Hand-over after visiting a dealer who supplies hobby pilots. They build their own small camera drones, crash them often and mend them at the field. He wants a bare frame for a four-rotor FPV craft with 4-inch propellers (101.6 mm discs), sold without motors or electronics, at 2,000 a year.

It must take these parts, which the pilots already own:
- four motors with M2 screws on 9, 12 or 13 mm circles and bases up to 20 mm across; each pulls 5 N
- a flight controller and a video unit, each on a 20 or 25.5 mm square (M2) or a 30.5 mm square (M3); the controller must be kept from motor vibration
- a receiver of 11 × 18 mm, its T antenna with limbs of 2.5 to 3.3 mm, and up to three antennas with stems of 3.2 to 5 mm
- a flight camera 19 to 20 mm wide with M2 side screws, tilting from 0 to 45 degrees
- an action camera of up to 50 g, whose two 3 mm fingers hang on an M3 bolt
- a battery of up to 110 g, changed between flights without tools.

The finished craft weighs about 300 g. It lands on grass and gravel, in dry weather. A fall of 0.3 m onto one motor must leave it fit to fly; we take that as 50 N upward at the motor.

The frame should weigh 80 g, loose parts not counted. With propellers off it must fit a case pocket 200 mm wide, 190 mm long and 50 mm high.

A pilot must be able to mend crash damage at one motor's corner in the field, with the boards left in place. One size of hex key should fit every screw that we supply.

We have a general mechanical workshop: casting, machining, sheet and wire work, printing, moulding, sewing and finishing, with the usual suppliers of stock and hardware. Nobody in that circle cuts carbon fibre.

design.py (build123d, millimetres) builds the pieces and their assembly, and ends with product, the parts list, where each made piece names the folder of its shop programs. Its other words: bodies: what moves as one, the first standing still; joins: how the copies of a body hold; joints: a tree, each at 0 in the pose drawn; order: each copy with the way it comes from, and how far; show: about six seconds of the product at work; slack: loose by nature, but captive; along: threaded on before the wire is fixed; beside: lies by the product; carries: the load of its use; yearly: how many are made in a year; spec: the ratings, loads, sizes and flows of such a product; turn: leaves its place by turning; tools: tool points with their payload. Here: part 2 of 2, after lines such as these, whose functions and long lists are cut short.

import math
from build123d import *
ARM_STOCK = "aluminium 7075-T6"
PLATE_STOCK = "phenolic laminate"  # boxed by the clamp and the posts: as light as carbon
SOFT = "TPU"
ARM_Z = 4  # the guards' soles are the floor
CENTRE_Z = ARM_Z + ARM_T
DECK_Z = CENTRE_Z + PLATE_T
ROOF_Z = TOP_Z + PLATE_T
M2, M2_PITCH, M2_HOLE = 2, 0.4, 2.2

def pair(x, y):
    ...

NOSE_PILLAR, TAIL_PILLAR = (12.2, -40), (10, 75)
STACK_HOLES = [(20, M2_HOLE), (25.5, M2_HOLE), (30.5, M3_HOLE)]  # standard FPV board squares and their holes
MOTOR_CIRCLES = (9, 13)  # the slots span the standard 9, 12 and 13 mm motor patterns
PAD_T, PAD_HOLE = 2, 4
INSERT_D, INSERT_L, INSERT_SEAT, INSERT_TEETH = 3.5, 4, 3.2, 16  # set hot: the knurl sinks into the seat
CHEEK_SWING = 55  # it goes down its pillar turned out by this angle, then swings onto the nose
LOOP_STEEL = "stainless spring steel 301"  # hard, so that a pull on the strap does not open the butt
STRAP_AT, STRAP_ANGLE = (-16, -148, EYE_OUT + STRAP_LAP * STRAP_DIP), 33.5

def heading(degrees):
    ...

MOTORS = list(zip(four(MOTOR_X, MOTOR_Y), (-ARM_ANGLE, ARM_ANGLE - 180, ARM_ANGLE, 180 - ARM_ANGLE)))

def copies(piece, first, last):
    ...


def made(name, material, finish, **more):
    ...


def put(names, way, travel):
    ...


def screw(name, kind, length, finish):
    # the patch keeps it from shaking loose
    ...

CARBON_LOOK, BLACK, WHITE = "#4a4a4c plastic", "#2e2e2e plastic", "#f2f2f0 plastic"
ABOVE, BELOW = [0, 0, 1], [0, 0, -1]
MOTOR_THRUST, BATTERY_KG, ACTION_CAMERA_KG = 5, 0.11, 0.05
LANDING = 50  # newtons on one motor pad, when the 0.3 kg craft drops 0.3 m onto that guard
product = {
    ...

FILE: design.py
    "pieces": {
        **made("Centre plate", PLATE_STOCK, CARBON_LOOK),
        **made("Bottom plate", PLATE_STOCK, CARBON_LOOK),
        **made("Top plate", PLATE_STOCK, CARBON_LOOK),
        **made("Controller plate", PLATE_STOCK, CARBON_LOOK),
        **made("Arm", ARM_STOCK, "#4a4a4c anodised"),
        **made("Motor guard", SOFT, BLACK),
        **made("Motor spacer", ARM_STOCK, "#4a4a4c anodised"),
        **made("Left cheek", SOFT, BLACK),
        **made("Right cheek", SOFT, BLACK),
        **made("Damper", SOFT, WHITE),
        **made("Receiver tray", SOFT, WHITE),
        **made("Camera base", SOFT, WHITE),
        **made("T antenna holder", SOFT, WHITE),
        **made("Antenna mount", SOFT, WHITE),
        **made("Battery pad", "rubber", "black rubber"),
        **made("Post", "aluminium 6061-T6", "#202022 anodised"),
        **made("Pillar", "brass C360", "brass"),
        **made("Strap tape", "fabric", "#1c2228 fabric"),
        **made("Strap facing", "leather", "#1c2228 leather"),
        **made("Strap loop", LOOP_STEEL, "stainless steel"),
        "Insert": {"bought": "knurled brass heat-set insert M2x4", "material": "brass C360", "finish": "brass", "threads": [{"male": False, "d": M2, "pitch": M2_PITCH, "from": [0, 0, 0], "to": [0, 0, INSERT_L]}]},
        "Nut": {"bought": "ISO4032 M2", "finish": "blackened steel"},
        **screw("Flat screw M2x10", "low head socket screw", 10, "blackened steel"),
        **screw("Flat screw M2x6", "low head socket screw", 6, "blackened steel"),
        **screw("Button screw M2x8", "button head socket screw", 8, "stainless steel"),
        **screw("Button screw M2x5", "button head socket screw", 5, "stainless steel"),
    },
    # The kit is sold without motors, boards and cables, so it has no drives; only the strap's loop moves.
    "bodies": {"frame": ["Centre plate-1"], "strap loop": ["Strap loop-1"]},
    "joins": [
        # the inserts are pressed in hot, and the plastic flows round their knurls
        *[[f"Insert-{n}", "Damper-1", "press"] for n in range(1, 5)],
        ["Insert-5", "Left cheek-1", "press"],
        ["Insert-6", "Right cheek-1", "press"],
        # the guards stretch over the tips and click in; in flight the buyer's motor screws clamp them
        *[[f"Motor guard-{n}", f"Arm-{n}", "snap"] for n in range(1, 5)],
        *[[f"Motor spacer-{n}", f"Motor guard-{(n + 3) // 4}", "press"] for n in range(1, 17)],
        ["Receiver tray-1", "Centre plate-1", "snap"],
        ["T antenna holder-1", "Antenna mount-1", "snap"],
        ["Battery pad-1", "Top plate-1", "glue"],  # self-adhesive
        *[[f"Nut-{n}", "Centre plate-1", "glue"] for n in range(1, 9)],  # epoxy round the flats, so that they stay when an arm is changed
        ["Strap facing-1", "Strap tape-1", "sew"],  # the box and cross close the eye
    ],
    "joints": [{"name": "loop", "type": "hinge", "on": "frame", "moves": "strap loop", "at": list(STRAP_AT), "axis": heading(STRAP_ANGLE + 90), "slack": True}],
    "beside": ["Strap tape-1", "Strap facing-1", "Strap loop-1"],
    "order": [
        # the twelve clamp screws stand in the bottom plate, heads on the bench, and are the pins that locate and hold each layer
        {"put": ["Bottom plate-1"]},
        put(copies("Button screw M2x8", 1, 8) + copies("Flat screw M2x10", 1, 4), BELOW, 14),
        *[put([arm], ABOVE, 15) for arm in copies("Arm", 1, 4)],
        {"group": "damper", "steps": [{"put": ["Damper-1"]}, put(copies("Insert", 1, 4), ABOVE, 8)]},
        put(["@damper"], ABOVE, 15),
        put(["Centre plate-1"], ABOVE, 15),
        put(copies("Nut", 1, 8), ABOVE, 10),
        put(copies("Post", 1, 4), ABOVE, 12),
        put(["Receiver tray-1"], ABOVE, 10),
        put(["Controller plate-1"], ABOVE, 10),
        put(copies("Button screw M2x5", 1, 4), ABOVE, 10),
        # the pillars are screwed on while they are bare and can be held by their knurls
        put(copies("Pillar", 1, 4), ABOVE, 30),
        put(copies("Flat screw M2x6", 5, 8), BELOW, 10),
        {"group": "left cheek", "steps": [{"put": ["Left cheek-1"]}, put(["Insert-5"], BELOW, 10)]},
        {"group": "right cheek", "steps": [{"put": ["Right cheek-1"]}, put(["Insert-6"], BELOW, 10)]},
        *[{**put([cheek], ABOVE, 30), "turn": {"at": [x, y, DECK_Z], "axis": ABOVE, "angle": math.copysign(CHEEK_SWING, x)}} for cheek, (x, y) in zip(("@left cheek", "@right cheek"), pair(*NOSE_PILLAR))],
        put(copies("Button screw M2x5", 7, 8), BELOW, 10),
        {"group": "tail", "steps": [{"put": ["Antenna mount-1"]}, put(["T antenna holder-1"], BELOW, 20)]},
        put(["@tail"], ABOVE, 30),
        put(["Top plate-1"], ABOVE, 15),
        put(copies("Flat screw M2x6", 1, 4) + copies("Button screw M2x5", 5, 6), ABOVE, 10),
        put(["Camera base-1"], ABOVE, 10),
        put(copies("Button screw M2x8", 9, 10), ABOVE, 20),
        put(["Battery pad-1"], ABOVE, 15),
        *[{"group": f"guard {n}", "steps": [{"put": [f"Motor guard-{n}"]}, put(copies("Motor spacer", 4 * n - 3, 4 * n), BELOW, 10)]} for n in range(1, 5)],
        *[put([f"@guard {n}"], heading(angle), 30) for n, (_, angle) in enumerate(MOTORS, 1)],
        put(["Strap facing-1"], ABOVE, 10),
        {"put": ["Strap loop-1"], "along": "Strap facing-1"},  # the facing is folded through the closed loop, then sewn to the tape
        put(["Strap tape-1"], heading(STRAP_ANGLE), 25),
    ],
    "show": [{"move": {"loop": 150}, "seconds": 3}, {"move": {"loop": 0}, "seconds": 3}],
    "tools": [{"on": "Battery pad-1", "at": [0, 0, ROOF_Z + PAD_T], "payload_kg": BATTERY_KG}],
    "carries": [{"on": ["Battery pad-1"], "newtons": 9.81 * BATTERY_KG}, {"on": ["Camera base-1"], "newtons": 9.81 * ACTION_CAMERA_KG}],
    "spec": {
        "grams": 80,
        "loads": [{"on": f"Arm-{n}", "newtons": MOTOR_THRUST, "way": ABOVE, "at": [x, y, CENTRE_Z]} for n, ((x, y), _) in enumerate(MOTORS, 1)]
        + [{"on": "Arm-1", "newtons": LANDING, "way": ABOVE, "at": [*MOTORS[0][0], ARM_Z]}],
        "mates": [[plate, f"holes {square}"] for plate in ("Controller plate-1", "Receiver tray-1") for square, _ in STACK_HOLES] + [["Arm-1", f"PCD {d}"] for d in MOTOR_CIRCLES],
    },
}
